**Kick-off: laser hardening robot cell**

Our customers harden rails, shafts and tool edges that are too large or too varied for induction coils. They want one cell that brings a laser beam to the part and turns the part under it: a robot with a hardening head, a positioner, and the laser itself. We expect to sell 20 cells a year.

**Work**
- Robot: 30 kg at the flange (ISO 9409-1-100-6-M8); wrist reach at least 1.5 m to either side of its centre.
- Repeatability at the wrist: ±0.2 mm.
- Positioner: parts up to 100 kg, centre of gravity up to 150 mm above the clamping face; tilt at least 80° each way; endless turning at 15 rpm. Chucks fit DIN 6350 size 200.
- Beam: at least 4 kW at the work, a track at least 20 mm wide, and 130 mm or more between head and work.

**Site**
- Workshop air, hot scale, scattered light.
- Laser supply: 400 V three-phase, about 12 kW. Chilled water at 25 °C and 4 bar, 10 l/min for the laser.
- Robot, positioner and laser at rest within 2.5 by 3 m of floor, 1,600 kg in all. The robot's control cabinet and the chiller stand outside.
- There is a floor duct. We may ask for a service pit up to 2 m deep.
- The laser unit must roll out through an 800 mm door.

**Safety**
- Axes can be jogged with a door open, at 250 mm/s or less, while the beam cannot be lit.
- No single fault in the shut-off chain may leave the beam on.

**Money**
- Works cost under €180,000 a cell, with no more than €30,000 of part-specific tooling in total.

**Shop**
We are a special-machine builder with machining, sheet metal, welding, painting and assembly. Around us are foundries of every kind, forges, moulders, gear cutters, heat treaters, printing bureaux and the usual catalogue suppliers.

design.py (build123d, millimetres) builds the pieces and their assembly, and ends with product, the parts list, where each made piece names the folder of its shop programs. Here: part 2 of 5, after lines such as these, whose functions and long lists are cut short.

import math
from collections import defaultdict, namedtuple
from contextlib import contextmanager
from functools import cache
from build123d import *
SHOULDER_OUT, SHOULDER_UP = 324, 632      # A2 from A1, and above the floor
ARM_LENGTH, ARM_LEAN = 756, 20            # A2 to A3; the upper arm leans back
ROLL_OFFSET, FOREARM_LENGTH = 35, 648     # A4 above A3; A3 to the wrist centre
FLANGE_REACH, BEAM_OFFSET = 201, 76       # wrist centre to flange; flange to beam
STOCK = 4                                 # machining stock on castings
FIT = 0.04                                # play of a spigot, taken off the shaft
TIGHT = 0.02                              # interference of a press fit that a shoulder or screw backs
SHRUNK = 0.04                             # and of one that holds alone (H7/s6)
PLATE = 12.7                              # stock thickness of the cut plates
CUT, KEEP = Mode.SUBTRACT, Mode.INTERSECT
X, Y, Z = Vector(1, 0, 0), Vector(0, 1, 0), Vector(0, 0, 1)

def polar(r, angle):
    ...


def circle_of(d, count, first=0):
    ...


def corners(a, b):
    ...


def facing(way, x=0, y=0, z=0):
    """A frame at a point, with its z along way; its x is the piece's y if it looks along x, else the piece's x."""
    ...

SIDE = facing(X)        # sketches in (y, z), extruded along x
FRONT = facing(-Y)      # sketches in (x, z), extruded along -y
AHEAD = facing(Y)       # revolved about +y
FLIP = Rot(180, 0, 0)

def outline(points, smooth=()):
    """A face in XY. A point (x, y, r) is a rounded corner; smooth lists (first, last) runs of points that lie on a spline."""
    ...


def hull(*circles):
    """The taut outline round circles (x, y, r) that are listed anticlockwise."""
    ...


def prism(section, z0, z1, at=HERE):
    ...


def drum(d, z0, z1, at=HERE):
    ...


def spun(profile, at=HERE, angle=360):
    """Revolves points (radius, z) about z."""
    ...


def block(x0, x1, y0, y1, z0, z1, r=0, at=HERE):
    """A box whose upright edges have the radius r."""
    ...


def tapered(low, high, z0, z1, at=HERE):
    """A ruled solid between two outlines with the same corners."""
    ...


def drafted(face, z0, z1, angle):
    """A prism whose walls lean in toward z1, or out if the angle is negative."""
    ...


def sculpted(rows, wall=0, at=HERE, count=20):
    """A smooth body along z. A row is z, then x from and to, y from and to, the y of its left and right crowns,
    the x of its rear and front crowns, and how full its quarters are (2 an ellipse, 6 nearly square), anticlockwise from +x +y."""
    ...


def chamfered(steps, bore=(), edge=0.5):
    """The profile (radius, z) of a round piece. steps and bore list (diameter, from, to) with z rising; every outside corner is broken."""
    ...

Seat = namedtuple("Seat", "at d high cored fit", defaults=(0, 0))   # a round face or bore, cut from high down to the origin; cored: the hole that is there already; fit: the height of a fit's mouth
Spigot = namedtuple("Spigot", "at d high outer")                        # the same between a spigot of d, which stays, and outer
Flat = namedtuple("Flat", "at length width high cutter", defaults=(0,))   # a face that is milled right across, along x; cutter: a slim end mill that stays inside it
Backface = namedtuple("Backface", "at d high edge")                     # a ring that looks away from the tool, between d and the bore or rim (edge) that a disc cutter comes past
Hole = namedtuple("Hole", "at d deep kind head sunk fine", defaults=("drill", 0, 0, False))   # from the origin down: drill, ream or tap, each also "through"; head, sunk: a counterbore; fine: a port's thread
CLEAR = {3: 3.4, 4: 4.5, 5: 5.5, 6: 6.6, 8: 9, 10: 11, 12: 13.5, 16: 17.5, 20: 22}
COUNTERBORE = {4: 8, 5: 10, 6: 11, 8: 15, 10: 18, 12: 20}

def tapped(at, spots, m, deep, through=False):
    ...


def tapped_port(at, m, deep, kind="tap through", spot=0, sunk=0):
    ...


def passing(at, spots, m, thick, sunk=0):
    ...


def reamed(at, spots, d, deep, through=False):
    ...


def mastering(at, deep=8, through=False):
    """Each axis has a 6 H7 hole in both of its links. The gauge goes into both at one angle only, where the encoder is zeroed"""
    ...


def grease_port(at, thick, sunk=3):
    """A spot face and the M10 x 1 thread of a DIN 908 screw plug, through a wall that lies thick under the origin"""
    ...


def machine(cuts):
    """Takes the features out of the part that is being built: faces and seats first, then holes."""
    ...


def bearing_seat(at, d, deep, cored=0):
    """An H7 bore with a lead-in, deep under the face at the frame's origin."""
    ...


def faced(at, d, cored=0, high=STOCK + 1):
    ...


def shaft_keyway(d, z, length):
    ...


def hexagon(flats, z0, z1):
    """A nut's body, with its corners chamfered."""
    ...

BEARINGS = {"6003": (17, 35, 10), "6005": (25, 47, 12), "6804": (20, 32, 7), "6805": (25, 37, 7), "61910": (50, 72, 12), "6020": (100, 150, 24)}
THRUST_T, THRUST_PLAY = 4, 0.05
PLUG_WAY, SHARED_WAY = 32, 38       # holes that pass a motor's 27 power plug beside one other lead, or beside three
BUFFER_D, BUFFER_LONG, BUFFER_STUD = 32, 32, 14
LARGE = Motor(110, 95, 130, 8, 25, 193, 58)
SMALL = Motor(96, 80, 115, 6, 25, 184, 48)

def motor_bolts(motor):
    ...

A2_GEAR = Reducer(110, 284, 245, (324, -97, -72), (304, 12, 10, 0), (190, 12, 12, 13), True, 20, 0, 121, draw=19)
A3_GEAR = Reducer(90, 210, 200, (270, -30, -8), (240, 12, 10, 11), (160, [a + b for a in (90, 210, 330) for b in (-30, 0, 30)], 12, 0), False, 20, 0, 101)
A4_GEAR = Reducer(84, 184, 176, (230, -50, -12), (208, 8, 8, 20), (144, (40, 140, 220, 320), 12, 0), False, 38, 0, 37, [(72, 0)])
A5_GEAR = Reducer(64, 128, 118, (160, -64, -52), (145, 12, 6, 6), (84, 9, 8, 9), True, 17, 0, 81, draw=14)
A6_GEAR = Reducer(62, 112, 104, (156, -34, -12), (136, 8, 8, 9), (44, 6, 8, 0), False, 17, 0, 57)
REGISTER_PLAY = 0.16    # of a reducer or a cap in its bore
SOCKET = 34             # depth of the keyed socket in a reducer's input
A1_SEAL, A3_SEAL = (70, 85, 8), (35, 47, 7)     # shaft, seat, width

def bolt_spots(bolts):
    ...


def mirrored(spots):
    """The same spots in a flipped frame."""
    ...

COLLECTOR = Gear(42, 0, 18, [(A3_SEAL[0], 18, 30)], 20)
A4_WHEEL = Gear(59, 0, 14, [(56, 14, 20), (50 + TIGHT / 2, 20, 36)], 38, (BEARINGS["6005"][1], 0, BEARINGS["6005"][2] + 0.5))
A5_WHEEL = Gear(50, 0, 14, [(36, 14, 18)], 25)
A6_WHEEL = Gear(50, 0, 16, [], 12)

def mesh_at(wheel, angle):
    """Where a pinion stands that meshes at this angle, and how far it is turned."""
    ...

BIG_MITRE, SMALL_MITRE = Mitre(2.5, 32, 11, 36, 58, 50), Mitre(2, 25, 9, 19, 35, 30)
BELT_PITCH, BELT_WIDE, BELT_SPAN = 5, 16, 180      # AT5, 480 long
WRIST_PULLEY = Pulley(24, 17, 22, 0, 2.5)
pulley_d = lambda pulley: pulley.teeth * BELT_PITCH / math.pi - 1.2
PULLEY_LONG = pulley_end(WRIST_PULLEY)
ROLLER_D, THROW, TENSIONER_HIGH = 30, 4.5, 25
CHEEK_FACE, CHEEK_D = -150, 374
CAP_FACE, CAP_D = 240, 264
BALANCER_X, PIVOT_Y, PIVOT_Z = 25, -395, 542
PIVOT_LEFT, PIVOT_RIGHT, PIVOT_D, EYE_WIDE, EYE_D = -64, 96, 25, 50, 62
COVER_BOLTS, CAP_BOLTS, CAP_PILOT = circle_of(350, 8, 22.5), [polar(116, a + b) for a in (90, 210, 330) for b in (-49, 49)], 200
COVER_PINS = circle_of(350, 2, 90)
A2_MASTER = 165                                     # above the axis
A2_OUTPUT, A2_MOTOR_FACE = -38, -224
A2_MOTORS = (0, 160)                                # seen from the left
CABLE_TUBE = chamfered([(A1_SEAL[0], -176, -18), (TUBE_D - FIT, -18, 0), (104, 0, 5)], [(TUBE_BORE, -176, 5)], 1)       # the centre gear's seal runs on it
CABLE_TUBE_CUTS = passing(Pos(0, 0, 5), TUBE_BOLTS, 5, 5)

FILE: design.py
def make_cable_tube():
    with BuildPart() as tube:
        add(spun(CABLE_TUBE))
        machine(CABLE_TUBE_CUTS)
    return tube.part


# The gear cover's z points out to the left, from its joint face. The spur gears run in grease; all such joint faces take liquid gasket
COVER_T, FIELD_T, FIELD_D, PAD_HIGH = 16, 20, 328, CHEEK_FACE - A2_MOTOR_FACE
COVER_PLUGS, PLUG_SUNK = [(0, 130), (0, -130)], 1.5


def a2_motor_place(angle):
    return Pos(*mesh_at(COLLECTOR, angle)[0], PAD_HIGH) * Rot(0, 0, -15 if angle else -5)


@cache
def gear_cover_casting():
    front, rear = (mesh_at(COLLECTOR, a)[0] for a in A2_MOTORS)
    pad = lambda r: hull((*front, r), (*rear, r))
    with BuildPart() as cover:
        add(spun([(0, -STOCK), (CHEEK_D / 2, -STOCK), (CHEEK_D / 2 - 0.5, COVER_T, 3), (FIELD_D / 2 + 1, COVER_T), (FIELD_D / 2, FIELD_T, 3), (0, FIELD_T)]))
        add(tapered(pad(80), pad(76), COVER_T - 1, PAD_HIGH + STOCK))
        add([spun([(0, -STOCK), (159, -STOCK), (158, FIELD_T - 13, 3), (0, FIELD_T - 13)]), tapered(pad(65), pad(62), 0, PAD_HIGH - 20)], mode=CUT)
        add([spun([(0, 0), (30.5, 0), (28, PAD_HIGH + STOCK), (0, PAD_HIGH + STOCK)], Pos(*s)) for s in (front, rear)], mode=CUT)
    return cover.part


def gear_cover_cuts():
    cuts = [faced(FLIP, CHEEK_D + 12, 318), Flat(Pos(0, 10, PAD_HIGH), 290, 190, STOCK + 1), *passing(Pos(0, 0, COVER_T), COVER_BOLTS, 8, COVER_T, 8),
            *reamed(FLIP, mirrored(COVER_PINS), 8, 10), *(h for s in COVER_PLUGS for h in grease_port(Pos(*s, FIELD_T), 13, PLUG_SUNK))]
    for angle in A2_MOTORS:
        at = a2_motor_place(angle)
        cuts += [bearing_seat(at, LARGE.pilot, 4, 56), *tapped(at, motor_bolts(LARGE), 8, 17)]
    return cuts


def make_gear_cover():
    with BuildPart() as cover:
        add(gear_cover_casting())
        machine(gear_cover_cuts())
    return cover.part


# The cap's z points out to the right, from its joint face; the support bearing floats on its stub (h6).
SUPPORT_FROM, SUPPORT_TO, LEAF_FLOOR = 170, 194, 19


def leaf(outer, inner, reach):
    """One of the three leaves, about +y: between an arc round the axis and an arc toward it."""
    tips = [Vector(*polar(outer, 90 + reach)), Vector(*polar(outer, 90 - reach))]
    return Face(Wire([Edge.make_three_point_arc(tips[1], (0, outer), tips[0]), Edge.make_three_point_arc(tips[0], (0, inner), tips[1])]))


@cache
def shoulder_cap_casting():
    stub = SUPPORT_FROM - CAP_FACE
    with BuildPart() as cap:
        add(spun(outline([(0, 31), (70, 29.5), (CAP_D / 2 - 0.6, 24), (CAP_D / 2, -STOCK), (CAP_PILOT / 2 + STOCK, -STOCK), (CAP_PILOT / 2 + STOCK - 0.5, -10), (88, -10), (84, -STOCK - 1, 4), (59, -STOCK - 1, 6), (57.5, stub + 20),
                          (50 + STOCK, stub + 20), (49.4 + STOCK, stub - STOCK), (36, stub - STOCK), (33, -STOCK - 1, 8), (0, -STOCK - 1)], [(0, 2)])))
        recess = drafted(leaf(125.5, 24.5, 54), LEAF_FLOOR, 32, -3) - drafted(leaf(104, 37, 46), LEAF_FLOOR - 1, 25, 3)
        add([recess.moved(Rot(0, 0, turn)) for turn in (0, 120, 240)], mode=CUT)
    return cap.part


def shoulder_cap_cuts():
    return [faced(FLIP * Pos(0, 0, CAP_FACE - SUPPORT_FROM), 112, 72), Spigot(FLIP, CAP_PILOT - REGISTER_PLAY, 11, CAP_D + 12), Spigot(FLIP * Pos(0, 0, CAP_FACE - SUPPORT_TO - 0.5), 100 - TIGHT / 2, 25.5, 118), *passing(Pos(0, 0, 28), CAP_BOLTS, 8, 28, 19)]


def make_shoulder_cap():
    with BuildPart() as cap:
        add(shoulder_cap_casting())
        machine(shoulder_cap_cuts())
    return cap.part


# ================================================================ shafts and pins
# keys: (shaft size, middle, length); tap, low_tap: the threads in its ends; seats: ground in its bore; draw: the screw that passes through it
Shaft = namedtuple("Shaft", "steps keys tap bore seats low_tap draw", defaults=((), 0, 0, (), 0, 0))
# An input shaft slides into its reducer by hand, and ends short of the socket's floor: the draw screw pulls its collar or pulley against the sleeve.
DRAW_GAP, SHOULDER_LONG = 0.5, 70
SHOULDER_SHAFT = Shaft([(20 - FIT, DRAW_GAP, SOCKET), (26, SOCKET, 40), (20 + SHRUNK, 40, SHOULDER_LONG)], [(20, 17, 25), (20, 55, 25)], draw=6)
PIVOT_PIN = Shaft([(46, -5, 0), (PIVOT_D - FIT, 0, PIVOT_RIGHT - PIVOT_LEFT - 0.5)], tap=8)
ROD_PIN_LONG = 90
ROD_PIN = Shaft([(30, -4, 0), (20 - FIT, 0, ROD_PIN_LONG - 0.5)], tap=6)
PIN_CAP = chamfered([(52, 0, 12)], [(9, 0, 4), (15, 4, 12)], 0.8)


def shaft_cuts(shaft):
    ends = (Pos(0, 0, shaft.steps[-1][2]), shaft.tap), (facing(-Z, z=shaft.steps[0][1]), shaft.low_tap)
    half = (shaft.steps[-1][2] - shaft.steps[0][1]) / 2
    return [shaft_keyway(*key) for key in shaft.keys] + [Hole(at, CLEAR[shaft.draw], half + 1) for at, _ in ends if shaft.draw] + [hole for at, m in ends if m for hole in tapped(at, [(0, 0)], m, min(18, 3 * m))]


def shaft_profile(shaft):
    return chamfered(shaft.steps, [(shaft.bore, shaft.steps[0][1], shaft.steps[-1][2])] if shaft.bore else (), 0.4)


def make_shaft(shaft):
    with BuildPart() as part:
        add(spun(shaft_profile(shaft)))
        for seat in shaft.seats:
            add(drum(*seat), mode=CUT)
        machine(shaft_cuts(shaft))
    return part.part


def make_shoulder_shaft():
    return make_shaft(SHOULDER_SHAFT)


def make_pivot_pin():
    return make_shaft(PIVOT_PIN)


def make_rod_pin():
    return make_shaft(ROD_PIN)


def make_pin_cap():
    with BuildPart() as cap:
        add(spun(PIN_CAP))
    return cap.part


# ================================================================ upper arm: origin on A2, z toward A3
UPPER_ARM = Pos(0, SHOULDER_OUT, SHOULDER_UP) * Rot(ARM_LEAN, 0, 0)
ARM_HEAD = Pos(0, 0, ARM_LENGTH) * SIDE
FOOT_D, FOOT_LEFT, FOOT_RIGHT, ARM_WALL = 330, -62, 194, 12
A3_OUTPUT, HEAD_D, POCKET_FLOOR, PAD_TOP = 180, 270, 222, 237     # a pad lies in each pocket, and hides the screws under plugs
LUG_R, LUG_ANGLE, ROD_EYE_WIDE = 180, 167, 38
LUG = Pos(0, *polar(LUG_R, LUG_ANGLE)) * SIDE
ARM = [  # z, x from, to, y from, to, crowns, mid, fullness of the quarters
    (10, -44, 188, -156, 158, 0, 0, 80, 6, 7, 5, 7),
    (125, -36, 190, -140, 152, 0, 0, 90, 6, 7, 5, 7),
    (230, 2, 207, -123, 140, 0, 0, 116, 6, 7, 5, 7),
    (340, 58, 247, -107, 124, 0, 0, 162, 5.5, 7, 5, 7),
    (450, 110, 284, -100, 115, 0, 0, 204, 5, 7, 5, 7),
    (550, 150, 305, -102, 113, 0, 0, 228, 4.5, 7, 5.5, 5.5),
    (640, 178, 307, -112, 119, 0, 0, 232, 4, 7, 7, 4),
    (720, 186, 298, -129, 129, 0, 0, 224, 3.4, 7, 7, 3.4),
    (790, 186, 283, -130, 130, 0, 0, 220, 3.4, 7, 7, 3.4),
    (845, 186, 267, -101, 101, 0, 0, 216, 3.2, 7, 7, 3.2),
    (876, 186, 250, -61, 61, 0, 0, 212, 3, 7, 7, 3),
    (888, 188, 234, -26, 26, 0, 0, 208, 3, 7, 7, 3)]
ARM_BUFFERS = [Pos(x, 186, 118) * Rot(-140, 0, 0) for x in (76, 116)]
CLAMP_SEAT = Pos(314, 6, 559) * SIDE
CLAMP_BOLTS = [(-57, 0), (57, 0)]
CONDUIT_D, CONDUIT_WAYS = 40, [Pos(244, 0, 356) * Rot(0, 58, 0), Pos(266, 4, 432) * Rot(0, 50, 0)]
# The harness comes in from the well through a slot in the foot, which a rounded guard lines. It is not tied there, and arches up as the arm goes down
WINDOW_X, WINDOW_WIDE, WINDOW_ANGLES, GUARD_T, FOOT_ROOM = 128, 72, (166, 292), 4, 151
CROWN_FACE, STOP_FACE, STOP_SIDES, STOP_UNDER = 134, 138, (38, -62), 174         # the elbow stop, and how far under A3 the buffers meet it
A3_MASTER = 178                                                 # from the axis


def harness_slot(less=0):
    r, (first, last) = WINDOW_WIDE / 2 - less, WINDOW_ANGLES
    ends = [drum(2 * r, 130, 190, Pos(WINDOW_X, 0) * Rot(a - 90, 0, 0)) for a in WINDOW_ANGLES]
    return spun([(130, WINDOW_X - r + 0.5), (190, WINDOW_X - r + 0.5), (190, WINDOW_X + r - 0.5), (130, WINDOW_X + r - 0.5)], SIDE * Rot(0, 0, first), last - first) + ends


def make_slot_guard():
    with BuildPart() as guard:
        add(harness_slot())
        add(spun([(FOOT_ROOM, 0), (FOOT_D / 2, 0), (FOOT_D / 2, FOOT_RIGHT), (FOOT_ROOM, FOOT_RIGHT)], SIDE), mode=KEEP)
        add(harness_slot(GUARD_T), mode=CUT)
    return guard.part


def sector(r, spoke):
    """A third of a disc about +y, between two spokes of this half width."""
    tips = [Vector(*polar(r, 90 + way * (60 - math.degrees(math.asin(spoke / r))))) for way in (-1, 1)]
    root = Vector(0, spoke / math.sin(math.radians(60)))
    face = Face(Wire([Edge.make_line(root, tips[0]), Edge.make_three_point_arc(tips[0], (0, r), tips[1]), Edge.make_line(tips[1], root)]))
    return face.fillet_2d(9, face.vertices())


def rod_slot(wall=0):
    """The slot that the counterbalance's rod sinks into as the arm goes down, as cast: 5 clear of the eye on each side, and clear of the rod with the buffers squeezed."""
    half = ROD_EYE_WIDE / 2 + 5 + wall
    return prism([(96 - wall, -60), (80 - wall, -130), (80 - wall, -260), (260, -260), (260, 260), (56 - wall, 260)], BALANCER_X - half, BALANCER_X + half, SIDE * Rot(0, 0, 214))


@cache
def upper_arm_casting():
    with BuildPart() as room:
        add(sculpted(ARM[:6] + [(612, 172, 307, -108, 116, 0, 0, 231, 4, 6, 6, 4)], ARM_WALL + 1, count=10))
        add(spun([(0, A2_OUTPUT + 14), (72, A2_OUTPUT + 14), (72, A2_OUTPUT + 32), (FOOT_ROOM, A2_OUTPUT + 32, 10), (FOOT_ROOM, 178, 10), (92, 178), (92, 160), (68, 160), (68, 220), (0, 220)], SIDE))
        add([rod_slot(ARM_WALL), drum(320, -80, A2_OUTPUT + 36, SIDE) - drum(140, -90, 0, SIDE)], mode=CUT)
    with BuildPart() as arm:
        add(sculpted(ARM, count=22))
        add(spun([(0, FOOT_LEFT), (FOOT_D / 2, FOOT_LEFT, 4), (FOOT_D / 2, FOOT_RIGHT + 1, 12), (0, FOOT_RIGHT + 1)], SIDE))
        add(drum(HEAD_D, A3_OUTPUT - 5 - STOCK, 216, ARM_HEAD))
        add(prism(hull((*polar(LUG_R, LUG_ANGLE), 27), (*polar(120, LUG_ANGLE), 48)), BALANCER_X - ROD_PIN_LONG / 2, BALANCER_X + ROD_PIN_LONG / 2, SIDE))
        add(prism([(-20, 0), (70, 0), (70, -78), (22, -70), (-20, -22, 8)], -22, 62, ARM_BUFFERS[0] * SIDE))     # stop lug
        add(block(*STOP_SIDES[::-1], 556, 596, STOP_FACE, 200, 6, SIDE))     # elbow stop, and its crown
        add(tapered([(-35, 559, 6), (23, 559, 6), (23, 593, 6), (-35, 593, 6)], [(-38, 557, 6), (26, 557, 6), (26, 595, 6), (-38, 595, 6)], CROWN_FACE, STOP_FACE, SIDE))
        add([drum(32, -30, STOCK, CLAMP_SEAT * Pos(*s)) for s in CLAMP_BOLTS] + [block(196, 216, -10, 10, 880, 900, 4)])
        add(room.part, mode=CUT)
        add([rod_slot(), harness_slot(), *(drum(CONDUIT_D + 4, -50, 60, at) for at in CONDUIT_WAYS)], mode=CUT)
        add(spun([(0, FOOT_LEFT), (147, FOOT_LEFT), (147, A2_OUTPUT - 5), (118, A2_OUTPUT - 5), (118, A2_OUTPUT - STOCK), (66, A2_OUTPUT - STOCK), (66, A2_OUTPUT + 2), (0, A2_OUTPUT + 2)], SIDE), mode=CUT)
        add(drum(120, 160, A3_OUTPUT + 22, ARM_HEAD), mode=CUT)
        for turn in (0, 120, 240):      # three pockets between the spokes
            at = ARM_HEAD * Rot(0, 0, turn)
            add(tapered(sector(106, 12), sector(114, 6), POCKET_FLOOR + 8, 320, at) - prism(sector(118, 25), POCKET_FLOOR, PAD_TOP, at), mode=CUT)
    return arm.part


def upper_arm_cuts():
    left, right, inner = SIDE * FLIP * Pos(0, 0, 5 - A2_OUTPUT), SIDE * Pos(0, 0, FOOT_RIGHT), ARM_HEAD * FLIP * Pos(0, 0, 5 - A3_OUTPUT)
    return [bearing_seat(left, A2_GEAR.output, 5, 132), *tapped(left * Pos(0, 0, -5), bolt_spots(A2_GEAR.out_bolts), 12, 26),
            faced(inner, HEAD_D + 2, 120), bearing_seat(inner, A3_GEAR.output, 5, 120),
            bearing_seat(right * Pos(0, 0, 1), 150 - TIGHT, 25, 136), *passing(ARM_HEAD * Pos(0, 0, PAD_TOP), bolt_spots(A3_GEAR.out_bolts), 12, PAD_TOP - A3_OUTPUT, PAD_TOP - POCKET_FLOOR + 5),
            *(faced(CLAMP_SEAT * Pos(*s), 34) for s in CLAMP_BOLTS), *tapped(CLAMP_SEAT, CLAMP_BOLTS, 8, 16),
            *reamed(LUG * FLIP * Pos(0, 0, ROD_PIN_LONG / 2 - BALANCER_X), [(0, 0)], 20, ROD_PIN_LONG, True),
            *(h for at in ARM_BUFFERS for h in tapped(at, [(0, 0)], 8, BUFFER_STUD + 2)),
            *mastering(SIDE * Pos(*polar(A2_MASTER, 90 - ARM_LEAN), FOOT_RIGHT + 1), 11), *mastering(facing(-X, CROWN_FACE, 0, ARM_LENGTH - A3_MASTER))]


def make_upper_arm():
    with BuildPart() as arm:
        add(upper_arm_casting())
        machine(upper_arm_cuts())
    return arm.part


# ================================================================ counterbalance: origin on its pivot, y along the rod
ROD_EYE = (UPPER_ARM * LUG).position + X * BALANCER_X
ROD_SPAN = math.hypot(ROD_EYE.Y - PIVOT_Y, ROD_EYE.Z - PIVOT_Z)
BALANCER = Pos(BALANCER_X, PIVOT_Y, PIVOT_Z) * Rot(math.degrees(math.atan2(ROD_EYE.Z - PIVOT_Z, ROD_EYE.Y - PIVOT_Y)), 0, 0)
BOTTLE_OUT, MANIFOLD_FROM, MANIFOLD_TO, MANIFOLD_TOP = 85, 362, 400, 104
PISTON_FROM, PISTON_TO, GUIDE_D, GUIDE_END = 50, 70, 40, 454      # at full stroke, piston and rod guide still lie two bores apart
BORE_FROM, STROKE = 48, 320                                       # the arm's buffers stop it before the piston meets the manifold
BORE_TO = BORE_FROM + STROKE + PISTON_TO - PISTON_FROM
BOTTLES = [facing(-Y, 0, MANIFOLD_FROM, z) for z in (BOTTLE_OUT, -BOTTLE_OUT)]
STRAP_BOLTS = [(-8, 390), (8, 390)]

MANIFOLD_HOLES = [h for at in BOTTLES for h in tapped(at, [(0, 0)], 20, 18)] + tapped(Pos(0, 0, MANIFOLD_TOP), STRAP_BOLTS, 5, 8)


def make_balancer_cylinder():
    with BuildPart() as cylinder:
        add([drum(EYE_D, -EYE_WIDE / 2, EYE_WIDE / 2, SIDE), block(-20, 20, 0, 45, -24, 24), spun(chamfered([(66, 40, MANIFOLD_FROM + 1)], edge=3), AHEAD)])
        add(block(-26, 26, -MANIFOLD_TOP, MANIFOLD_TOP, -MANIFOLD_TO, -MANIFOLD_FROM, 6, FRONT))
        add([drum(72, MANIFOLD_FROM - 8, MANIFOLD_TO + 14, AHEAD), spun(chamfered([(GUIDE_D, MANIFOLD_TO, GUIDE_END)], edge=1.5), AHEAD)])
        add(spun(chamfered([(26, MANIFOLD_TO - 2, 424), (18, 424, 452), (23, 452, 478)], edge=1.5), Pos(0, 0, 58) * AHEAD))      # charging valve
        add([drum(PIVOT_D + 3, -40, 40, SIDE), drum(50, BORE_FROM, BORE_TO, AHEAD), drum(28, 380, GUIDE_END, AHEAD)], mode=CUT)
        machine(MANIFOLD_HOLES)
        add(drum(6, -BOTTLE_OUT, BOTTLE_OUT, Pos(0, BORE_TO - 3.5)), mode=CUT)
    return cylinder.part


def make_balancer_rod():
    with BuildPart() as rod:
        add([drum(49.9, PISTON_FROM, PISTON_TO, AHEAD), drum(27.94, PISTON_TO, ROD_SPAN - 15, AHEAD), drum(48, -ROD_EYE_WIDE / 2, ROD_EYE_WIDE / 2, Pos(0, ROD_SPAN) * SIDE)])
        add(drum(23, -20, 20, Pos(0, ROD_SPAN) * SIDE), mode=CUT)
    return rod.part


def make_accumulator():
    with BuildPart() as bottle:
        add(spun([(4, -17), (10, -17), (10, 0), (14, 0), (14, 56), (48, 66, 26), (48, 258, 26), (16, 264), (9, 264), (9, 290), (0, 290), (0, 250), (38, 246, 20), (38, 78, 20), (4, 70)]))
    return bottle.part


# A strip is bent along a path (y, z) of its underside
Strip = namedtuple("Strip", "path width thick radius")
GUARD = Strip([(MANIFOLD_TO, MANIFOLD_TOP), (372, MANIFOLD_TOP), (330, 140), (112, 140), (90, 118), (90, 58), (68, 38)], 32, 3.04, 4)
GUARD_CUTS = passing(Pos(0, 0, MANIFOLD_TOP + GUARD.thick), STRAP_BOLTS, 5, GUARD.thick) + [Hole(facing(-Y, 0, 90 - GUARD.thick, BOTTLE_OUT), 19, GUARD.thick, "drill through")]


def strip_turns(strip):
    """The angle of each bend; positive toward the upper side."""
    ways = [Vector(*b) - Vector(*a) for a, b in zip(strip.path, strip.path[1:])]
    return [-math.degrees(math.atan2(a.cross(b).Z, a.dot(b))) for a, b in zip(ways, ways[1:])]


def bent(strip):
    spots, turns = [Vector(*p) for p in strip.path], [0, *strip_turns(strip), 0]
    ups = [Vector((b - a).Y, -(b - a).X).normalized() for a, b in zip(spots, spots[1:])]
    tops = [p + (a + b) * (strip.thick / (1 + a.dot(b))) for p, a, b in zip(spots, ups[:1] + ups, ups + ups[-1:])]
    side = lambda points, sign: [(p.X, p.Y, strip.radius + strip.thick * (turn * sign > 0)) if turn else (p.X, p.Y) for p, turn in zip(points, turns)]
    return prism(side(spots, 1) + side(tops, -1)[::-1], -strip.width / 2, strip.width / 2, SIDE)


def make_bottle_guard():
    with BuildPart() as guard:
        add(bent(GUARD))
        machine(GUARD_CUTS)
    return guard.part


# ================================================================ conduit clamps: cut from plate; y up from the foot
CLAMP_T, RING_STOCK = 19.05, 2              # the rings are cut this much small all round, and bored
GRIP_D, GRIP_LONG = CONDUIT_D + 4, 18       # the split rubber grip whose ribs hold the conduit in each ring, and in the head
SWIVEL_D, BALL_SOCKET_D = 54, 60            # on the forearm, the fibre's conduit lies in ball joints, which lean and turn with it
ARM_CLAMP_RINGS = [(12, 48, GRIP_D), (-14, 104, GRIP_D)]
ELBOW_CLAMP_RINGS = [(0, 152, GRIP_D), (27, 204, BALL_SOCKET_D)]
FOREARM_CLAMP_RINGS = [(58, 32, GRIP_D), (117, 38, BALL_SOCKET_D)]
CLAMP_FOOT, ELBOW_BOLTS, RING_BOLTS = 16, [(-30, 0), (30, 0)], [(-16, 0), (16, 0)]


def clamp_outline(rings, bolts):
    """A foot, and a web that runs from it through the rings."""
    root = (rings[0][0], CLAMP_FOOT / 2)
    with BuildSketch() as clamp:
        add(outline([(x, y) for y, ends in ((0, 1), (CLAMP_FOOT, -1)) for x in (bolts[0][0] - 11, max(bolts[1][0] + 11, root[0] + 20))[::ends]]))
        add(outline([(root[0] - 20, root[1]), (root[0] + 20, root[1]), (root[0] + 20, rings[0][1]), (root[0] - 20, rings[0][1])]))
        add(hull(*((x, y, 16) for x, y, _ in rings)))
        for rim, mode in ((8, Mode.ADD), (-RING_STOCK, CUT)):
            for x, y, bore in rings:
                with Locations((x, y)):
                    Circle(bore / 2 + rim, mode=mode)
    return clamp.sketch.face()


def clamp_cuts(rings, bolts):
    bores = [bearing_seat(Pos(x, y, CLAMP_T), bore, CLAMP_T + 0.5, bore - 2 * RING_STOCK) for x, y, bore in rings]
    return bores + passing(facing(Y, 0, CLAMP_FOOT, CLAMP_T / 2), bolts, 8, CLAMP_FOOT)


def make_clamp(rings, bolts):
    with BuildPart() as clamp:
        extrude(clamp_outline(rings, bolts), amount=CLAMP_T, dir=Z)
        machine(clamp_cuts(rings, bolts))
    return clamp.part


def make_arm_clamp():
    return make_clamp(ARM_CLAMP_RINGS, CLAMP_BOLTS)


def make_elbow_clamp():
    return make_clamp(ELBOW_CLAMP_RINGS, ELBOW_BOLTS)


def make_forearm_clamp():
    return make_clamp(FOREARM_CLAMP_RINGS, RING_BOLTS)


SOCKET_PLAY, SOCKET_COLLAR, SOCKET_BARB, BARB_LONG = 0.1, 1.5, 0.6, 2.5


def make_ball_grip_socket():
    """It snaps into its ring: a collar stops on one face, and a barb catches behind the other."""
    r, half, waist = (BALL_SOCKET_D - SOCKET_PLAY) / 2, CLAMP_T / 2, GRIP_LONG / 2 - 2
    top, catch = half + SOCKET_COLLAR, -half - SOCKET_PLAY
    with BuildPart() as socket:
        add(spun([(r - 1.5, catch - BARB_LONG), (r - 0.3, catch - BARB_LONG), (r + SOCKET_BARB, catch), (r, catch), (r, half), (r + SOCKET_COLLAR, half), (r + SOCKET_COLLAR, top), (r - 1.5, top),
                  (r - 4.2, waist), (r - 4.2, -waist), (r - 1.5, -waist)]))
        Sphere(SWIVEL_D / 2 + 0.05, mode=CUT)
    return socket.part


def make_ball_grip():
    with BuildPart() as ball:
        Sphere(SWIVEL_D / 2)
        add(drum(BALL_SOCKET_D, -16, 16), mode=KEEP)
        Cylinder(CONDUIT_D / 2, SWIVEL_D, mode=CUT)
    return ball.part


PROTECTORS = [(424, 68, 1332), (368, 81, 1345)]


def make_conduit_protector():
    with BuildPart() as protector:      # its two halves grip the conduit
        Sphere(29)
    return protector.part


# ================================================================ forearm: origin on A3, y forward
FOREARM = UPPER_ARM * Pos(0, 0, ARM_LENGTH) * Rot(-ARM_LEAN, 0, 0)
ROLL = Pos(0, 0, ROLL_OFFSET) * AHEAD               # along A4, forward
TUBE_OUTSIDE, TUBE_WALL, TUBE_REAR, TUBE_FRONT = 262, 10, -160, 320
BACK = ROLL * FLIP * Pos(0, 0, -TUBE_REAR)          # the rear face; x right, y up
DRUM_D, DRUM_FACE, WEB_FACE = 306, 150, -92
WEB_SUNK, WEB_KEEPERS = 3.3, circle_of(79.4, 2, 90)     # the A4 wheel's bearing lies this deep, under the heads of two screws
PAD_FACE, PAD_TILT = -159, 10
PAD = SIDE * Rot(0, 0, PAD_TILT) * FLIP * Pos(0, 0, -PAD_FACE)
PAD_BOLTS, PAD_PINS = [(-114, 0), (114, 0), *corners(63, 53)], [(0, 57), (0, -57)]
BACK_BOLTS, BACK_PINS = [polar(120, a) for a in (10, 40, 141, 226, 312, 340)], [polar(120, 25), polar(120, 215)]
WRIST_WHEELS = {"A4": A4_WHEEL, "A5": A5_WHEEL, "A6": A6_WHEEL}
WRIST_MOTORS = {"A4": (177, 45), "A5": (79, 45), "A6": (278, -45)}     # angle round A4, turn of the case
LEAD_HOLES = [(polar(108, 126), SHARED_WAY), ((94, -8), PLUG_WAY)]      # for the leads of A4 and A5, and of A6
WEB_WAYS = [(polar(99, 126), 42), ((78, 56), PLUG_WAY)]                 # where they pass the web, outside the gear room
SHELF_FOOT, SHELF_TOP, SHELF_END = 64, 72, 240          # a cast shelf keeps every lead off the A4 shaft and the A3 shaft
JUNCTION, JUNCTION_X, JUNCTION_Y, JUNCTION_HIGH = Pos(0, 15, SHELF_TOP), 32, 30, 34      # the box on it, in which the two trunks branch
JUNCTION_BOLTS = [(-12, 0), (12, 0)]
HATCH_WIDE, HATCH_FROM, HATCH_TO = 78, -40, 90          # the way in for a hand, over the box
HATCH_T, HATCH_ARC, HATCH_LAP = 1.52, 44, 16
HATCH_BOLTS = [Pos(0, y, ROLL_OFFSET) * Rot(0, turn, 0) * Pos(0, 0, TUBE_OUTSIDE / 2) for y in (HATCH_FROM - HATCH_LAP / 2, HATCH_TO + HATCH_LAP / 2) for turn in (-14, 14)]
WHEEL_ROOM, PINION_ROOM, ROOM_WALL, WRIST_GREASE = 66, 27, 8, (48, 16)      # the closed room of the three wrist gears
PAD_ROOM, PAD_BOSS, ELBOW_GREASE = 42, 31, [(0, 36), (0, -36)]              # and that of the A3 gears: its depth, and that of the seal's boss
A3_LEAD_HOLES = [Pos(-104, y, 104) * Rot(0, -62, 0) for y in (-26, 52)]
A4_OUTPUT = TUBE_FRONT - A4_GEAR.flange[1]
RING_SEAT = Pos(0, 124, ROLL_OFFSET) * Rot(0, 30, 0) * Pos(0, 0, 137) * Rot(0, 0, 90)
ELBOW_SEAT = Pos(146, 194, 62) * SIDE * Rot(0, 0, 90)
CLAMP_PADS = [RING_SEAT * Pos(*s) for s in RING_BOLTS] + [ELBOW_SEAT * Pos(*s) for s in ELBOW_BOLTS]
CABLE_WAY = Pos(-50, 182, 150) * Rot(0, 20, 0)
A3_STOPS = [(Rot(ARM_LEAN - angle, 0, 0), way, side + way * BUFFER_LONG) for angle, way, side in zip((-38, 223), (1, -1), STOP_SIDES)]      # 3 degrees past each end of the range
A3_BUFFERS = [turn * facing(-way * Y, 140, y, -STOP_UNDER) for turn, way, y in A3_STOPS]


def pinion_spot(axis):
    return mesh_at(WRIST_WHEELS[axis], WRIST_MOTORS[axis][0])[0]


def wrist_gear_room(wall=0):
    """A trefoil between the web and the motor plate, deeper under the A4 pinion's screw."""
    floor = TUBE_REAR - WEB_FACE + STOCK - wall
    return drum(2 * (WHEEL_ROOM + wall), floor, 50, BACK) + [drum(2 * (PINION_ROOM + wall), -79 - wall if axis == "A4" else floor, 50, BACK * Pos(*pinion_spot(axis))) for axis in WRIST_MOTORS]


def elbow_gear_room(wall=0):
    return prism(hull((63, 0, 36 + wall), (-63, 0, 36 + wall)), -PAD_ROOM - wall, 20, PAD) + drum(98 + 2 * wall, -PAD_ROOM - wall, 20, PAD)


def pad_outline(grow=0):
    return outline([(122 + grow, 58 + grow, 22), (0, 68 + grow, 300), (-122 - grow, 58 + grow, 22), (-122 - grow, -58 - grow, 22), (0, -68 - grow, 300), (122 + grow, -58 - grow, 22)])


@cache
def forearm_casting():
    r, inside = TUBE_OUTSIDE / 2, TUBE_OUTSIDE / 2 - TUBE_WALL
    grooves = [p for y in (247, 294) for p in ((r, y - 1.5), (r - 1.5, y), (r, y + 1.5))]
    with BuildPart() as room:
        add(spun([(0, -200), (108, -200), (108, -142), (inside, -130), (inside, 281), (108, 293), (88, 293), (88, 360), (0, 360)], ROLL * Rot(0, 0, 90)))
        add(spun([(0, 8), (141, 8, 8), (141, 126, 8), (101, 126), (101, 200), (0, 200)], SIDE))
        add(spun([(32, WEB_FACE - STOCK), (r, WEB_FACE - STOCK), (r, WEB_FACE + 8), (54, WEB_FACE + 8), (48, WEB_FACE + 20), (32, WEB_FACE + 20)], ROLL) - block(84, 200, -200, 0, -72, 72), mode=CUT)     # bearing web
        add([wrist_gear_room(ROOM_WALL), elbow_gear_room(ROOM_WALL)], mode=CUT)
        add(block(-r, r, WEB_FACE + 8, SHELF_END, SHELF_FOOT, SHELF_TOP) - drum(A3_GEAR.body + 6, 86, 200, SIDE), mode=CUT)
        add(block(-HATCH_WIDE / 2, HATCH_WIDE / 2, HATCH_FROM, HATCH_TO, 120, 200, 12))
        add([block(90, r, -15, 15, -70, 50, at=BACK * Rot(0, 0, angle)) for angle, _ in WRIST_MOTORS.values()], mode=CUT)      # ribs
        add([wrist_gear_room(), drum(64, -100, -60, BACK)])
        add(elbow_gear_room() - drum(A3_SEAL[1] + 13, -60, -PAD_BOSS, PAD) + drum(A3_SEAL[1] - 2 * STOCK, -70, 0, PAD))
        add([*(drum(d - 4, -40, 10, BACK * Pos(*s)) for s, d in LEAD_HOLES), *(drum(d, -90, -50, BACK * Pos(*s)) for s, d in WEB_WAYS), *(drum(PLUG_WAY, -20, 30, at) for at in A3_LEAD_HOLES)])
        add([drum(30, -26, STOCK, RING_SEAT * Pos(*s)) for s in RING_BOLTS], mode=CUT)
    with BuildPart() as forearm:
        add(spun([(0, TUBE_REAR - STOCK), (r, TUBE_REAR - STOCK), *grooves, (r, TUBE_FRONT - 6), (r - 6, TUBE_FRONT + STOCK), (0, TUBE_FRONT + STOCK)], ROLL))
        add(spun([(0, -4), (DRUM_D / 2 - 8, -4), (DRUM_D / 2, 26, 20), (DRUM_D / 2, DRUM_FACE - 8, 6), (140, DRUM_FACE + STOCK), (0, DRUM_FACE + STOCK)], SIDE))
        add(tapered(pad_outline(5), pad_outline(), -112, STOCK, PAD))
        add(tapered([(32, -140), (32, -114), (-32, -114), (-32, -140)], [(28, -138), (28, -116), (-28, -116), (-28, -138)], ROLL_OFFSET + 120, ROLL_OFFSET + 169))     # lifting lug
        add(prism(hull((*polar(174, 262), 14), (*polar(140, 272), 26)), 74, 98, SIDE))     # mastering fin
        for turn, way, y in A3_STOPS:       # the buffers' seats
            add(prism([(y, -100), (y, -STOP_UNDER - 19), (y + 26 * way, -STOP_UNDER - 13, 8), (134 * way, -60)][::way], 122, DRUM_FACE + STOCK, turn * SIDE))
        add([drum(26, -38, 0, at) for at in CLAMP_PADS])
        add(room.part, mode=CUT)
        add(drum(CONDUIT_D + 6, -52, 60, CABLE_WAY), mode=CUT)
    return forearm.part


def forearm_cuts():
    front, side, web = ROLL * Pos(0, 0, TUBE_FRONT), SIDE * Pos(0, 0, DRUM_FACE), ROLL * FLIP * Pos(0, 0, -WEB_FACE)
    return [faced(BACK, TUBE_OUTSIDE + 2, 2 * WHEEL_ROOM), faced(web, 2 * WHEEL_ROOM - 4, 64), bearing_seat(web, 72 - TIGHT / 2, 12 + WEB_SUNK, 64), *(Hole(web * Pos(*s), 5, WEB_SUNK + 11, "tap", COUNTERBORE[5], WEB_SUNK) for s in WEB_KEEPERS),
            *tapped(BACK, BACK_BOLTS, 6, 14), *reamed(BACK, BACK_PINS, 8, 10),
            faced(front, TUBE_OUTSIDE + 2, 176), bearing_seat(front, A4_GEAR.body, 29, 176), *tapped(front, bolt_spots(A4_GEAR.case_bolts), 8, 19),
            faced(side, DRUM_D + 2, 202), bearing_seat(side, A3_GEAR.body, 26, 202), *tapped(side, bolt_spots(A3_GEAR.case_bolts), 10, 24, True),
            Flat(PAD, 250, 144, STOCK + 1), *tapped(PAD, PAD_BOLTS, 6, 14), *reamed(PAD, PAD_PINS, 8, 10), bearing_seat(PAD * Pos(0, 0, -PAD_BOSS), *A3_SEAL[1:], A3_SEAL[1] - 2 * STOCK),
            *(hole for at in CLAMP_PADS + A3_BUFFERS for hole in tapped(at, [(0, 0)], 8, 16)),
            *tapped(JUNCTION, JUNCTION_BOLTS, 4, SHELF_TOP - SHELF_FOOT, True), *(hole for at in HATCH_BOLTS for hole in tapped(at, [(0, 0)], 5, TUBE_WALL, True)),
            *mastering(SIDE * Pos(*polar(A3_MASTER, 262), 74) * FLIP, 24, True), *mastering(facing(-Z, 0, TUBE_FRONT - 15, ROLL_OFFSET - TUBE_OUTSIDE / 2))]


def make_forearm():
    with BuildPart() as forearm:
        add(forearm_casting())
        machine(forearm_cuts())
    return forearm.part


def make_forearm_hatch():
    """Rolled to the tube, and bedded on sealant."""
    r, ends = TUBE_OUTSIDE / 2, (HATCH_FROM - HATCH_LAP, HATCH_TO + HATCH_LAP)
    with BuildPart() as hatch:
        add(spun([(r, ends[0]), (r + HATCH_T, ends[0]), (r + HATCH_T, ends[1]), (r, ends[1])], ROLL * Rot(0, 0, -90 - HATCH_ARC / 2), HATCH_ARC))
        machine([hole for at in HATCH_BOLTS for hole in passing(at * Pos(0, 0, HATCH_T), [(0, 0)], 5, HATCH_T)])
    return hatch.part


# Its sockets, power below and encoder above, for each motor; and the glands of the two trunks. Each looks out of the box.
JUNCTION_SOCKETS = {motor: [facing(way, x, y, z) for z in (10, 26)] for motor, way, x, y in (
    (("A3", 0), -X, -JUNCTION_X, 16), (("A3", 1), -X, -JUNCTION_X, -16), (("A4", 0), -Y, -21, -JUNCTION_Y), (("A5", 0), -Y, 0, -JUNCTION_Y), (("A6", 0), -Y, 21, -JUNCTION_Y))}
JUNCTION_GLANDS, SOCKET_OUT = [facing(Y, x, JUNCTION_Y, JUNCTION_HIGH / 2) for x in (-17, 12)], 8


def make_junction_box():
    with BuildPart() as box:
        add(block(-JUNCTION_X, JUNCTION_X, -JUNCTION_Y, JUNCTION_Y, 0, JUNCTION_HIGH, 2))
        add([drum(d, 0, SOCKET_OUT, at) for pair in JUNCTION_SOCKETS.values() for at, d in zip(pair, (17, 12))])
        add([hexagon(flats, 0, SOCKET_OUT).moved(at) for at, flats in zip(JUNCTION_GLANDS, (24, 19))])
        machine(passing(Pos(0, 0, JUNCTION_HIGH), JUNCTION_BOLTS, 4, JUNCTION_HIGH))
    return box.part


# The motor plates' z points outward, from their joint faces.
A3_MOTORS = (0, 180)
PASS_D = 52             # lets a pinion through


def a3_motor_place(angle):
    return Pos(*mesh_at(COLLECTOR, angle)[0], PLATE) * Rot(0, 0, 180)


def wrist_motor_place(axis):
    return Pos(*pinion_spot(axis), PLATE) * Rot(0, 0, WRIST_MOTORS[axis][1])


def motor_seat_cuts(places):
    return [cut for at in places for cut in (bearing_seat(at, SMALL.pilot, 4, PASS_D), *tapped(at, motor_bolts(SMALL), 6, PLATE, True))]


def elbow_plate_outline():
    with BuildSketch() as plate:
        add(pad_outline())
        with Locations(*(a3_motor_place(a).position - Z * PLATE for a in A3_MOTORS)):
            Circle(PASS_D / 2, mode=CUT)
    return plate.sketch.face()


def elbow_plate_cuts():
    top = Pos(0, 0, PLATE)
    return [*motor_seat_cuts(map(a3_motor_place, A3_MOTORS)), *passing(top, PAD_BOLTS, 6, PLATE, 6.5), *(h for s in ELBOW_GREASE for h in tapped_port(top * Pos(*s), 10, PLATE)),
            bearing_seat(FLIP, 32 + TIGHT, 7), Seat(FLIP * Pos(0, 0, -8), 28, 1.5), *reamed(FLIP, mirrored(PAD_PINS), 8, PLATE, True)]      # the relief keeps the inner ring off the floor


def make_elbow_motor_plate():
    with BuildPart() as plate:
        extrude(elbow_plate_outline(), amount=PLATE, dir=Z)
        machine(elbow_plate_cuts())
    return plate.part


def wrist_plate_outline():
    spots = [wrist_motor_place(axis).position - Z * PLATE for axis in WRIST_MOTORS]
    with BuildSketch() as plate:
        Circle(TUBE_OUTSIDE / 2 + 1)
        with Locations(*spots):
            Circle(SMALL.circle / 2 + 8)
            Circle(PASS_D / 2, mode=CUT)
        for spot, d in LEAD_HOLES:
            with Locations(spot):
                Circle(d / 2, mode=CUT)
    return plate.sketch.face()


def wrist_plate_cuts():
    top = Pos(0, 0, PLATE)
    return [*motor_seat_cuts(map(wrist_motor_place, WRIST_MOTORS)), *passing(top, BACK_BOLTS, 6, PLATE, 6.5), *tapped_port(top * Pos(*WRIST_GREASE), 10, PLATE), *reamed(top, BACK_PINS, 8, PLATE, True)]


def make_wrist_motor_plate():
    with BuildPart() as plate:
        extrude(wrist_plate_outline(), amount=PLATE, dir=Z)
        machine(wrist_plate_cuts())
    return plate.part


# The three concentric shafts are drawn along A4, with z = 0 at A3
# The A5 tube has two ball bearings in the fork, of which the front one locates it, and its far end floats in a third in the A4 wheel.
# The A6 core runs in it on two needle bearings, between two thrust bearings.
MOTORS_AT, CROSS_AT = TUBE_REAR - PLATE, FOREARM_LENGTH - BELT_SPAN
TUBE_SHIM, NEEDLE_LONG = 1.8, 10
A4_WHEEL_AT = MOTORS_AT + 64
FRONT_SHIM_AT, SLEEVE_LONG = CROSS_AT - BIG_MITRE.back - TUBE_SHIM, 20      # a spacer this long parts the two inner rings
FRONT_BEARING_AT = FRONT_SHIM_AT - BEARINGS["6005"][2]
SLEEVE_AT = FRONT_BEARING_AT - SLEEVE_LONG
FRONT_SHOULDER = SLEEVE_AT - BEARINGS["6805"][2]
A4_HUB_END, REAR_SHOULDER = A4_WHEEL_AT + A4_WHEEL.steps[-1][2], A4_WHEEL_AT + BEARINGS["6005"][2]
A5_END, A5_NOSE = A4_WHEEL_AT - TUBE_SHIM - A5_WHEEL.steps[-1][2], CROSS_AT - SMALL_MITRE.back - THRUST_T - THRUST_PLAY
A6_END = A5_END - THRUST_PLAY - THRUST_T - A6_WHEEL.z1
NEEDLES_AT = A5_END + 0.5, A5_NOSE - NEEDLE_LONG - 0.5
A4_SHAFT = Shaft([(38 + TIGHT, REAR_SHOULDER + 1, A4_HUB_END), (38.1, A4_HUB_END, 280), (38 - FIT, 280, A4_OUTPUT - 4)], [(38, A4_HUB_END - 11.5, 18), (38, 325, 40)], bore=28.575)
A5_SHAFT = Shaft([(25 + TIGHT / 2, A5_END, REAR_SHOULDER), (25.4, REAR_SHOULDER, FRONT_SHOULDER), (25 + TIGHT / 2, FRONT_SHOULDER, A5_NOSE)], [(25, A5_END + 9, 14), (25, CROSS_AT - 49, 14)], bore=15.875,
                 seats=[(16 - TIGHT, A5_END, NEEDLES_AT[0] + NEEDLE_LONG), (16 - TIGHT, NEEDLES_AT[1], A5_NOSE)])
A6_SHAFT = Shaft([(12 + TIGHT / 2, A6_END, A6_END + A6_WHEEL.z1), (12 - TIGHT / 2, A6_END + A6_WHEEL.z1, CROSS_AT - SMALL_MITRE.back), (12.03, CROSS_AT - SMALL_MITRE.back, CROSS_AT - SMALL_MITRE.front)],
                 [(12, A6_END + 8, 12), (12, CROSS_AT - 27, 12)], low_tap=4)      # k6 in the wheel, which passes through the needles; h6 where they run; r6 in the mitre
ELBOW_FROM, ELBOW_GEAR_AT = PAD_FACE - 6.5, PAD_FACE - PLATE + 22
ELBOW_FLOAT = 0.5       # between the shaft's shoulder and the reducer's sleeve, so that the motor plate never loads the bearing endwise
ELBOW_SOCKET = A3_OUTPUT - A3_GEAR.length
ELBOW_SHAFT = Shaft([(20 + TIGHT / 2, ELBOW_FROM, ELBOW_GEAR_AT), (20 + SHRUNK, ELBOW_GEAR_AT, ELBOW_GEAR_AT + 30), (20.637, ELBOW_GEAR_AT + 30, ELBOW_SOCKET - ELBOW_FLOAT),
                     (20 - FIT, ELBOW_SOCKET - ELBOW_FLOAT, ELBOW_SOCKET + SOCKET - 1)], [(20, ELBOW_GEAR_AT + 15, 25), (20, 106, 25)])


def make_a4_shaft():
    return make_shaft(A4_SHAFT)


def make_a5_shaft():
    return make_shaft(A5_SHAFT)


def make_a6_shaft():
    return make_shaft(A6_SHAFT)


def make_elbow_shaft():
    return make_shaft(ELBOW_SHAFT)


# ================================================================ wrist: origin at its centre, y forward
WRIST = FOREARM * Pos(0, FOREARM_LENGTH, ROLL_OFFSET)
FORK_REAR, FORK_ROOT, FORK_IN, FORK_OUT, FORK_FLANGE = A4_OUTPUT - FOREARM_LENGTH, -127, 82, 108, 27
LEFT, RIGHT = SIDE * FLIP * Pos(0, 0, FORK_OUT), SIDE * Pos(0, 0, FORK_OUT)     # the cheeks' outer faces; x forward
LEFT_BOLTS = [(101, 0), *((x, side * z) for side in (1, -1) for x, z in ((20, 99), (-95, 66), (-186, 60)))]
RIGHT_BOLTS = [(x, side * 46) for side in (1, -1) for x in (-42, -160)]
KEEPER_BOLTS = [(-14.5, 14.5), (14.5, -14.5)]       # their heads lap the outer rings
TENSIONER_AT = (-94, pulley_d(WRIST_PULLEY) / 2 - ROLLER_D / 2 + THROW)
TRUNNION_BOLTS, TRUNNION_D = circle_of(86, 6, 30), 74
INNER_BEARING, A5_OUTPUT, NOSE_FACE, A6_OUTPUT = 62, -44, 146, 180
SWING_SIDE, BALL_D, NOSE_D = 78, 244, 158
PLATE_D, PLATE_SUNK, PLATE_LIP, FORK_SEAT_D, ACCESS_D = 104, 23, 98, 172, 25      # the bearing plate's bore lets in the cutter that faces the seat of the four M12
FORK_GREASE, SWING_GREASE = facing(-Z, 0, -190, -104), facing(-Z, -12, 0, -115)       # under the two mitre rooms


def keyhole(r, half, rear):
    """The left cheek's outline: a disc on the A5 axis that runs out into a band toward the collar."""
    blend = 70
    back = math.sqrt((r + blend) ** 2 - (half + blend) ** 2)
    meet = Vector(-back, half + blend) * (r / (r + blend))
    waist = Vector(-back, half + blend) + (Vector(0, -1) + (meet * -1).normalized()).normalized() * blend
    up, down = [Vector(rear, half), Vector(-back, half), waist, meet], lambda p: Vector(p.X, -p.Y)
    low = [down(p) for p in up]
    return Face(Wire([Edge.make_line(low[0], low[1]), Edge.make_three_point_arc(*low[1:]), Edge.make_three_point_arc(low[3], (r, 0), up[3]),
                      Edge.make_three_point_arc(*up[:0:-1]), Edge.make_line(up[1], up[0]), Edge.make_line(up[0], low[0])]))


def stadium(r):
    return hull((0, 0, r), (-155, 0, r))


@cache
def fork_casting():
    seat = FORK_REAR + FORK_FLANGE - 1
    with BuildPart() as room:
        add(spun([(0, -300), (45, -300), (45, seat + STOCK), (84, seat + STOCK), (85, seat), (90, seat, 4), (90, -160), (60, FORK_ROOT - 8), (0, FORK_ROOT - 8)], AHEAD))
        add([drum(54, 60, 120, Pos(0, -BELT_SPAN) * side) for side in (SIDE, SIDE * FLIP)], mode=CUT)
    with BuildPart() as fork:
        add(spun([(0, FORK_REAR - 9 - STOCK), (103, FORK_REAR - 9 - STOCK), (103, -256), (112, -252), (112, -234), (110.5, -232.5), (112, -231), (112, -208), (104, -204), (104, -110), (0, -110)], AHEAD))
        add([prism(keyhole(120, 100, -204), -72, -25, LEFT), tapered(keyhole(120, 100, -204), keyhole(112, 74, -209), -25, STOCK, LEFT)])
        add(tapered(stadium(66), stadium(58), -40, STOCK, RIGHT))
        add(block(-240, -228, -22, 22, 100, 117, 3, SIDE))     # tab on the collar
        add(prism([(FORK_ROOT, -58), (FORK_ROOT, 58), (-152, 106), (-152, 140), (140, 140), (140, -140), (-152, -140), (-152, -106)], -FORK_IN, FORK_IN, SIDE), mode=CUT)
        add(room.part, mode=CUT)
        add([drum(A5_GEAR.body - 8, -40, 10, LEFT), drum(TRUNNION_D - 8, -40, 10, RIGHT), drum(28, -130, 130, Pos(0, -BELT_SPAN) * SIDE)], mode=CUT)
        add(drum(A4_GEAR.output - 8, -300, FORK_REAR - STOCK, AHEAD), mode=CUT)
    return fork.part


def fork_cuts():
    rear = facing(-Y, y=FORK_REAR)
    cuts = [faced(rear * Pos(0, 0, 9), 210, 168), bearing_seat(rear * Pos(0, 0, 9), A4_GEAR.output, 9, 90), bearing_seat(rear, PLATE_D, PLATE_SUNK, 90),
            Seat(rear * Pos(0, 0, -FORK_FLANGE - STOCK), PLATE_LIP, 9, 90), Backface(rear * Pos(0, 0, -FORK_FLANGE), FORK_SEAT_D, STOCK, PLATE_LIP), *reamed(rear, A4_GEAR.pin, 12, FORK_FLANGE, True),
            *passing(rear, bolt_spots(A4_GEAR.out_bolts), 12, FORK_FLANGE), *(Hole(facing(Y, x, FORK_ROOT, z), ACCESS_D, 30, "drill through") for x, z in bolt_spots(A4_GEAR.out_bolts)),
            Flat(LEFT * Pos(-48, 0) * Rot(0, 0, 90), 240, 336, STOCK + 1), Seat(LEFT * Pos(0, 0, -12), A5_GEAR.flange[0] + 2, 13, 120), bearing_seat(LEFT * Pos(0, 0, -12), A5_GEAR.body, 16, 120),
            *tapped(LEFT * Pos(0, 0, -12), bolt_spots(A5_GEAR.case_bolts), 6, 14, True), *tapped(LEFT, LEFT_BOLTS, 5, 12),
            Flat(RIGHT * Pos(-76, 0) * Rot(0, 0, 90), 130, 280, STOCK + 1), Seat(RIGHT * Pos(0, 0, -10), 99, 11, 66), bearing_seat(RIGHT * Pos(0, 0, -10), TRUNNION_D, 18, 66),
            *tapped(RIGHT * Pos(0, 0, -10), TRUNNION_BOLTS, 5, 16, True), *tapped(RIGHT, RIGHT_BOLTS, 5, 12),
            *grease_port(FORK_GREASE, 16, 2), *mastering(facing(-Z, 0, -243, -112)), *mastering(facing(-Z, -90, 0, -119))]
    for side in (LEFT, RIGHT):
        cuts += [bearing_seat(side * Pos(-BELT_SPAN, 0), 35 - TIGHT / 2, FORK_OUT - INNER_BEARING, 28), *tapped(side * Pos(-BELT_SPAN, 0), KEEPER_BOLTS, 4, 9), *tapped(side, [TENSIONER_AT], 6, 12)]
    return cuts


def make_wrist_fork():
    with BuildPart() as fork:
        add(fork_casting())
        machine(fork_cuts())
    return fork.part


# The belt covers' z points outward, from their joint faces.
LEFT_HIGH, RIGHT_HIGH, COVER_SEAT = 57, 46, 10
SPOT_D, SPOT_FLOOR = 13, 36      # the right cover's counterbores start on spot faces in its rounded edge


def screw_notch(spot, r):
    """From a screw out through the cover's flank."""
    out = Vector(*spot).normalized() if spot[0] > 0 else Y * math.copysign(1, spot[1])
    return hull((*spot, r), (spot[0] + 30 * out.X, spot[1] + 30 * out.Y, r))


@cache
def left_cover_casting():
    roof = lambda w: prism([(-230, -10), (140, -10), (140, LEFT_HIGH - w), (-30, LEFT_HIGH - w, 400), (-230, 29 - w)], -140, 140, FRONT)
    with BuildPart() as cover:
        add(tapered(keyhole(112, 74, -209), keyhole(101, 60, -207), -STOCK, LEFT_HIGH + 1) & roof(0))
        add((tapered(keyhole(105, 67, -204), keyhole(94, 53, -202), -STOCK - 1, LEFT_HIGH) & roof(5)) - [tapered(screw_notch(s, 10.5), screw_notch(s, 13), -10, 70) for s in LEFT_BOLTS], mode=CUT)
        add([tapered(screw_notch(s, 6.5), screw_notch(s, 8.2), COVER_SEAT + 2, 70) for s in LEFT_BOLTS], mode=CUT)
    return cover.part

def left_cover_cuts():
    return [Flat(FLIP * Pos(-48, 0), 336, 236, STOCK + 1), *passing(Pos(0, 0, COVER_SEAT + 2), LEFT_BOLTS, 5, COVER_SEAT + 2, 2)]


def make_left_belt_cover():
    with BuildPart() as cover:
        add(left_cover_casting())
        machine(left_cover_cuts())
    return cover.part


@cache
def right_cover_casting():
    with BuildPart() as room:
        extrude(stadium(52).moved(Pos(0, 0, -STOCK)), amount=RIGHT_HIGH + STOCK - 7, dir=Z, taper=2)
        fillet(room.edges().group_by(Axis.Z)[-1], 15)
        add([tapered(screw_notch(s, 9), screw_notch(s, 11.5), -10, 70) for s in RIGHT_BOLTS], mode=CUT)
    with BuildPart() as cover:
        extrude(stadium(58).moved(Pos(0, 0, -STOCK)), amount=RIGHT_HIGH + STOCK, dir=Z, taper=1.5)
        fillet(cover.edges().group_by(Axis.Z)[-1], 22)
        add(room.part, mode=CUT)
        with BuildSketch(Plane.XY.offset(RIGHT_HIGH - 2)):      # four sunk panels
            with Locations((-53, 0)), GridLocations(26, 0, 4, 1):
                Rectangle(22, 46)
        extrude(amount=3, taper=-10, mode=CUT)
    return cover.part


def right_cover_cuts():
    spots = Pos(0, 0, SPOT_FLOOR)
    return [Flat(FLIP * Pos(-77, 0), 280, 122, STOCK + 1), *(faced(spots * Pos(*s), SPOT_D, high=RIGHT_HIGH - SPOT_FLOOR) for s in RIGHT_BOLTS),
            *passing(spots, RIGHT_BOLTS, 5, SPOT_FLOOR, SPOT_FLOOR - COVER_SEAT)]


def make_right_belt_cover():
    with BuildPart() as cover:
        add(right_cover_casting())
        machine(right_cover_cuts())
    return cover.part


@cache
def swing_casting():
    with BuildPart() as room:
        add(spun(outline([(0, -32), (32, -32), (32, -25), (102, -25), (82, 28), (52, 60), (31, 60), (31, 100), (0, 100)], [(3, 5)]), SIDE))
        add(drum(100, 66, 170, AHEAD) & block(-38, 60, 0, 200, -60, 60))
        add(drum(150, 48, 66, AHEAD), mode=CUT)     # the web that carries the A6 input
        add([drum(28, 20, 70, AHEAD), drum(A6_GEAR.body - 8, 100, 170, AHEAD), spun([(0, 82), (63, 82, 8), (63, 112, 8), (0, 112)], AHEAD)])
    with BuildPart() as housing:
        add(spun(outline([(0, -SWING_SIDE - STOCK), (BALL_D / 2, -SWING_SIDE - STOCK), (BALL_D / 2, -56), (112, -12), (90, 36), (59, SWING_SIDE + STOCK), (0, SWING_SIDE + STOCK)], [(2, 5)]), SIDE))
        add(spun([(0, 0), (NOSE_D / 2 - 2, 0), (NOSE_D / 2 - 2, 120), (NOSE_D / 2, 126), (NOSE_D / 2, NOSE_FACE + STOCK), (0, NOSE_FACE + STOCK)], AHEAD))
        add([prism(hull((120, 0, 11), (94, 0, 8)), 60, 81, SIDE), *(spun([(0, 70), (r + 0.5, 70), (r, 87, 2), (0, 87)], SIDE * Pos(y, 0)) for y, r in ((120, 9), (94, 6)))])     # two plain bosses on a pad
        add(room.part, mode=CUT)
        add(spun([(0, -90), (112, -90), (112, A5_OUTPUT - 5, 6), (55, A5_OUTPUT - 5), (55, A5_OUTPUT - STOCK), (0, A5_OUTPUT - STOCK)], SIDE) - drum(NOSE_D - 8, 72, 150, AHEAD), mode=CUT)
    return housing.part


def swing_cuts():
    left, right, nose = SIDE * FLIP * Pos(0, 0, 5 - A5_OUTPUT), SIDE * Pos(0, 0, SWING_SIDE), AHEAD * Pos(0, 0, NOSE_FACE)
    return [faced(SIDE * FLIP * Pos(0, 0, SWING_SIDE), BALL_D + 1, 222), faced(right, 128, 62), bearing_seat(left, A5_GEAR.output, 5), *tapped(left * Pos(0, 0, -5), bolt_spots(A5_GEAR.out_bolts), 8, 19, True), bearing_seat(right, 72 - TIGHT / 2, 12, 62),
            faced(nose, NOSE_D + 2, 104), bearing_seat(nose, A6_GEAR.body, 30, 76), bearing_seat(AHEAD * Pos(0, 0, 66), 35 - TIGHT / 2, 12, 28), *tapped(nose, bolt_spots(A6_GEAR.case_bolts), 8, 18),
            *grease_port(SWING_GREASE, 22, 7), *mastering(facing(-Z, -68, 0, -BALL_D / 2), 10, True), *mastering(facing(-Z, 0, NOSE_FACE - 10, -NOSE_D / 2))]


def make_swing_housing():
    with BuildPart() as housing:
        add(swing_casting())
        machine(swing_cuts())
    return housing.part


# Turned pieces of the wrist. The cross shafts and the trunnion are drawn with z = 0 on the wrist's middle plane.
# The bearing plate is shut in between the A4 reducer's output and the fork, which centres it. The rear bearing floats in it.
PLATE_PLAY = 0.12       # so that the fork's seat always closes first; the mitres' thrust keeps the plate on the output
PLATE_BOSS, PLATE_RIM, FRONT_SEAT, PLATE_NOSE = -1.3, PLATE_SUNK - PLATE_PLAY, FRONT_BEARING_AT - A4_OUTPUT, FRONT_SHIM_AT - A4_OUTPUT
BEARING_PLATE = chamfered([(50, PLATE_BOSS, 0), (PLATE_D - PLATE_PLAY, 0, PLATE_RIM), (62, PLATE_RIM, PLATE_NOSE)], [(37 + TIGHT, PLATE_BOSS, FRONT_SEAT), (47 - TIGHT, FRONT_SEAT, PLATE_NOSE)])
TRUNNION = chamfered([(50 + TIGHT / 2, INNER_BEARING - 4, SWING_SIDE), (56, SWING_SIDE, FORK_IN), (TRUNNION_D - FIT, FORK_IN, FORK_OUT - 10), (98, FORK_OUT - 10, FORK_OUT)],
                     [(30, INNER_BEARING - 4, INNER_BEARING), (35 - TIGHT, INNER_BEARING, FORK_OUT)])
CROSS_SHIM = INNER_BEARING - BIG_MITRE.back      # it and the tube's shim set the large mitres' backlash, and pass their thrust to the bearings
TRUNNION_CUTS = passing(Pos(0, 0, FORK_OUT), TRUNNION_BOLTS, 5, 10, 5.5) + tapped(Pos(0, 0, FORK_OUT), KEEPER_BOLTS, 4, 9)
SEAT_17, PULLEY_END = 17 + TIGHT / 2, FORK_OUT + PULLEY_LONG - 0.3
CROSS_STEPS = [(21, INNER_BEARING + 10, FORK_OUT - 10), (SEAT_17, FORK_OUT - 10, FORK_OUT), (17 - FIT, FORK_OUT, PULLEY_END)]      # the pulley slides on over its key, and the end screw clamps it to the bearing
PULLEY_KEY = (17, FORK_OUT + 10, 16)
A5_CROSS_SHAFT = Shaft([(SEAT_17, BIG_MITRE.front, INNER_BEARING + 10), *CROSS_STEPS], [(17, 47, 16), PULLEY_KEY], 6)
A6_CROSS_SHAFT = Shaft([(12 + TIGHT, SMALL_MITRE.front, SMALL_MITRE.back), (SEAT_17, SMALL_MITRE.back, INNER_BEARING + 10), *CROSS_STEPS], [(12, 27, 12), PULLEY_KEY], 6)
A5_INPUT_SHAFT = Shaft([(17 - FIT, FORK_OUT - SOCKET + DRAW_GAP, FORK_OUT), (SEAT_17, FORK_OUT, PULLEY_END)], [(17, FORK_OUT - 16, 16), PULLEY_KEY], draw=6)
A6_SOCKET = A6_OUTPUT - A6_GEAR.length
A6_INPUT_SHAFT = Shaft([(12 + TIGHT, SMALL_MITRE.front, SMALL_MITRE.back), (SEAT_17, SMALL_MITRE.back, 64), (21, 64, A6_SOCKET - 0.1), (17 - FIT, A6_SOCKET - 0.1, A6_SOCKET + 30)], [(12, 27, 12), (17, A6_SOCKET + 16, 16)])
# ISO 9409-1-100-6-M8; z = 0 is the tool face
FLANGE_BOLTS, FLANGE_PIN, FLANGE_T = circle_of(100, 6), [polar(50, 90)], FLANGE_REACH - A6_OUTPUT
TOOL_FLANGE = chamfered([(152, -FLANGE_T - 9, -12), (146, -12, 0)], [(A6_GEAR.output, -FLANGE_T - 9, -FLANGE_T), (20, -FLANGE_T, -6), (63, -6, 0)], 0.8)
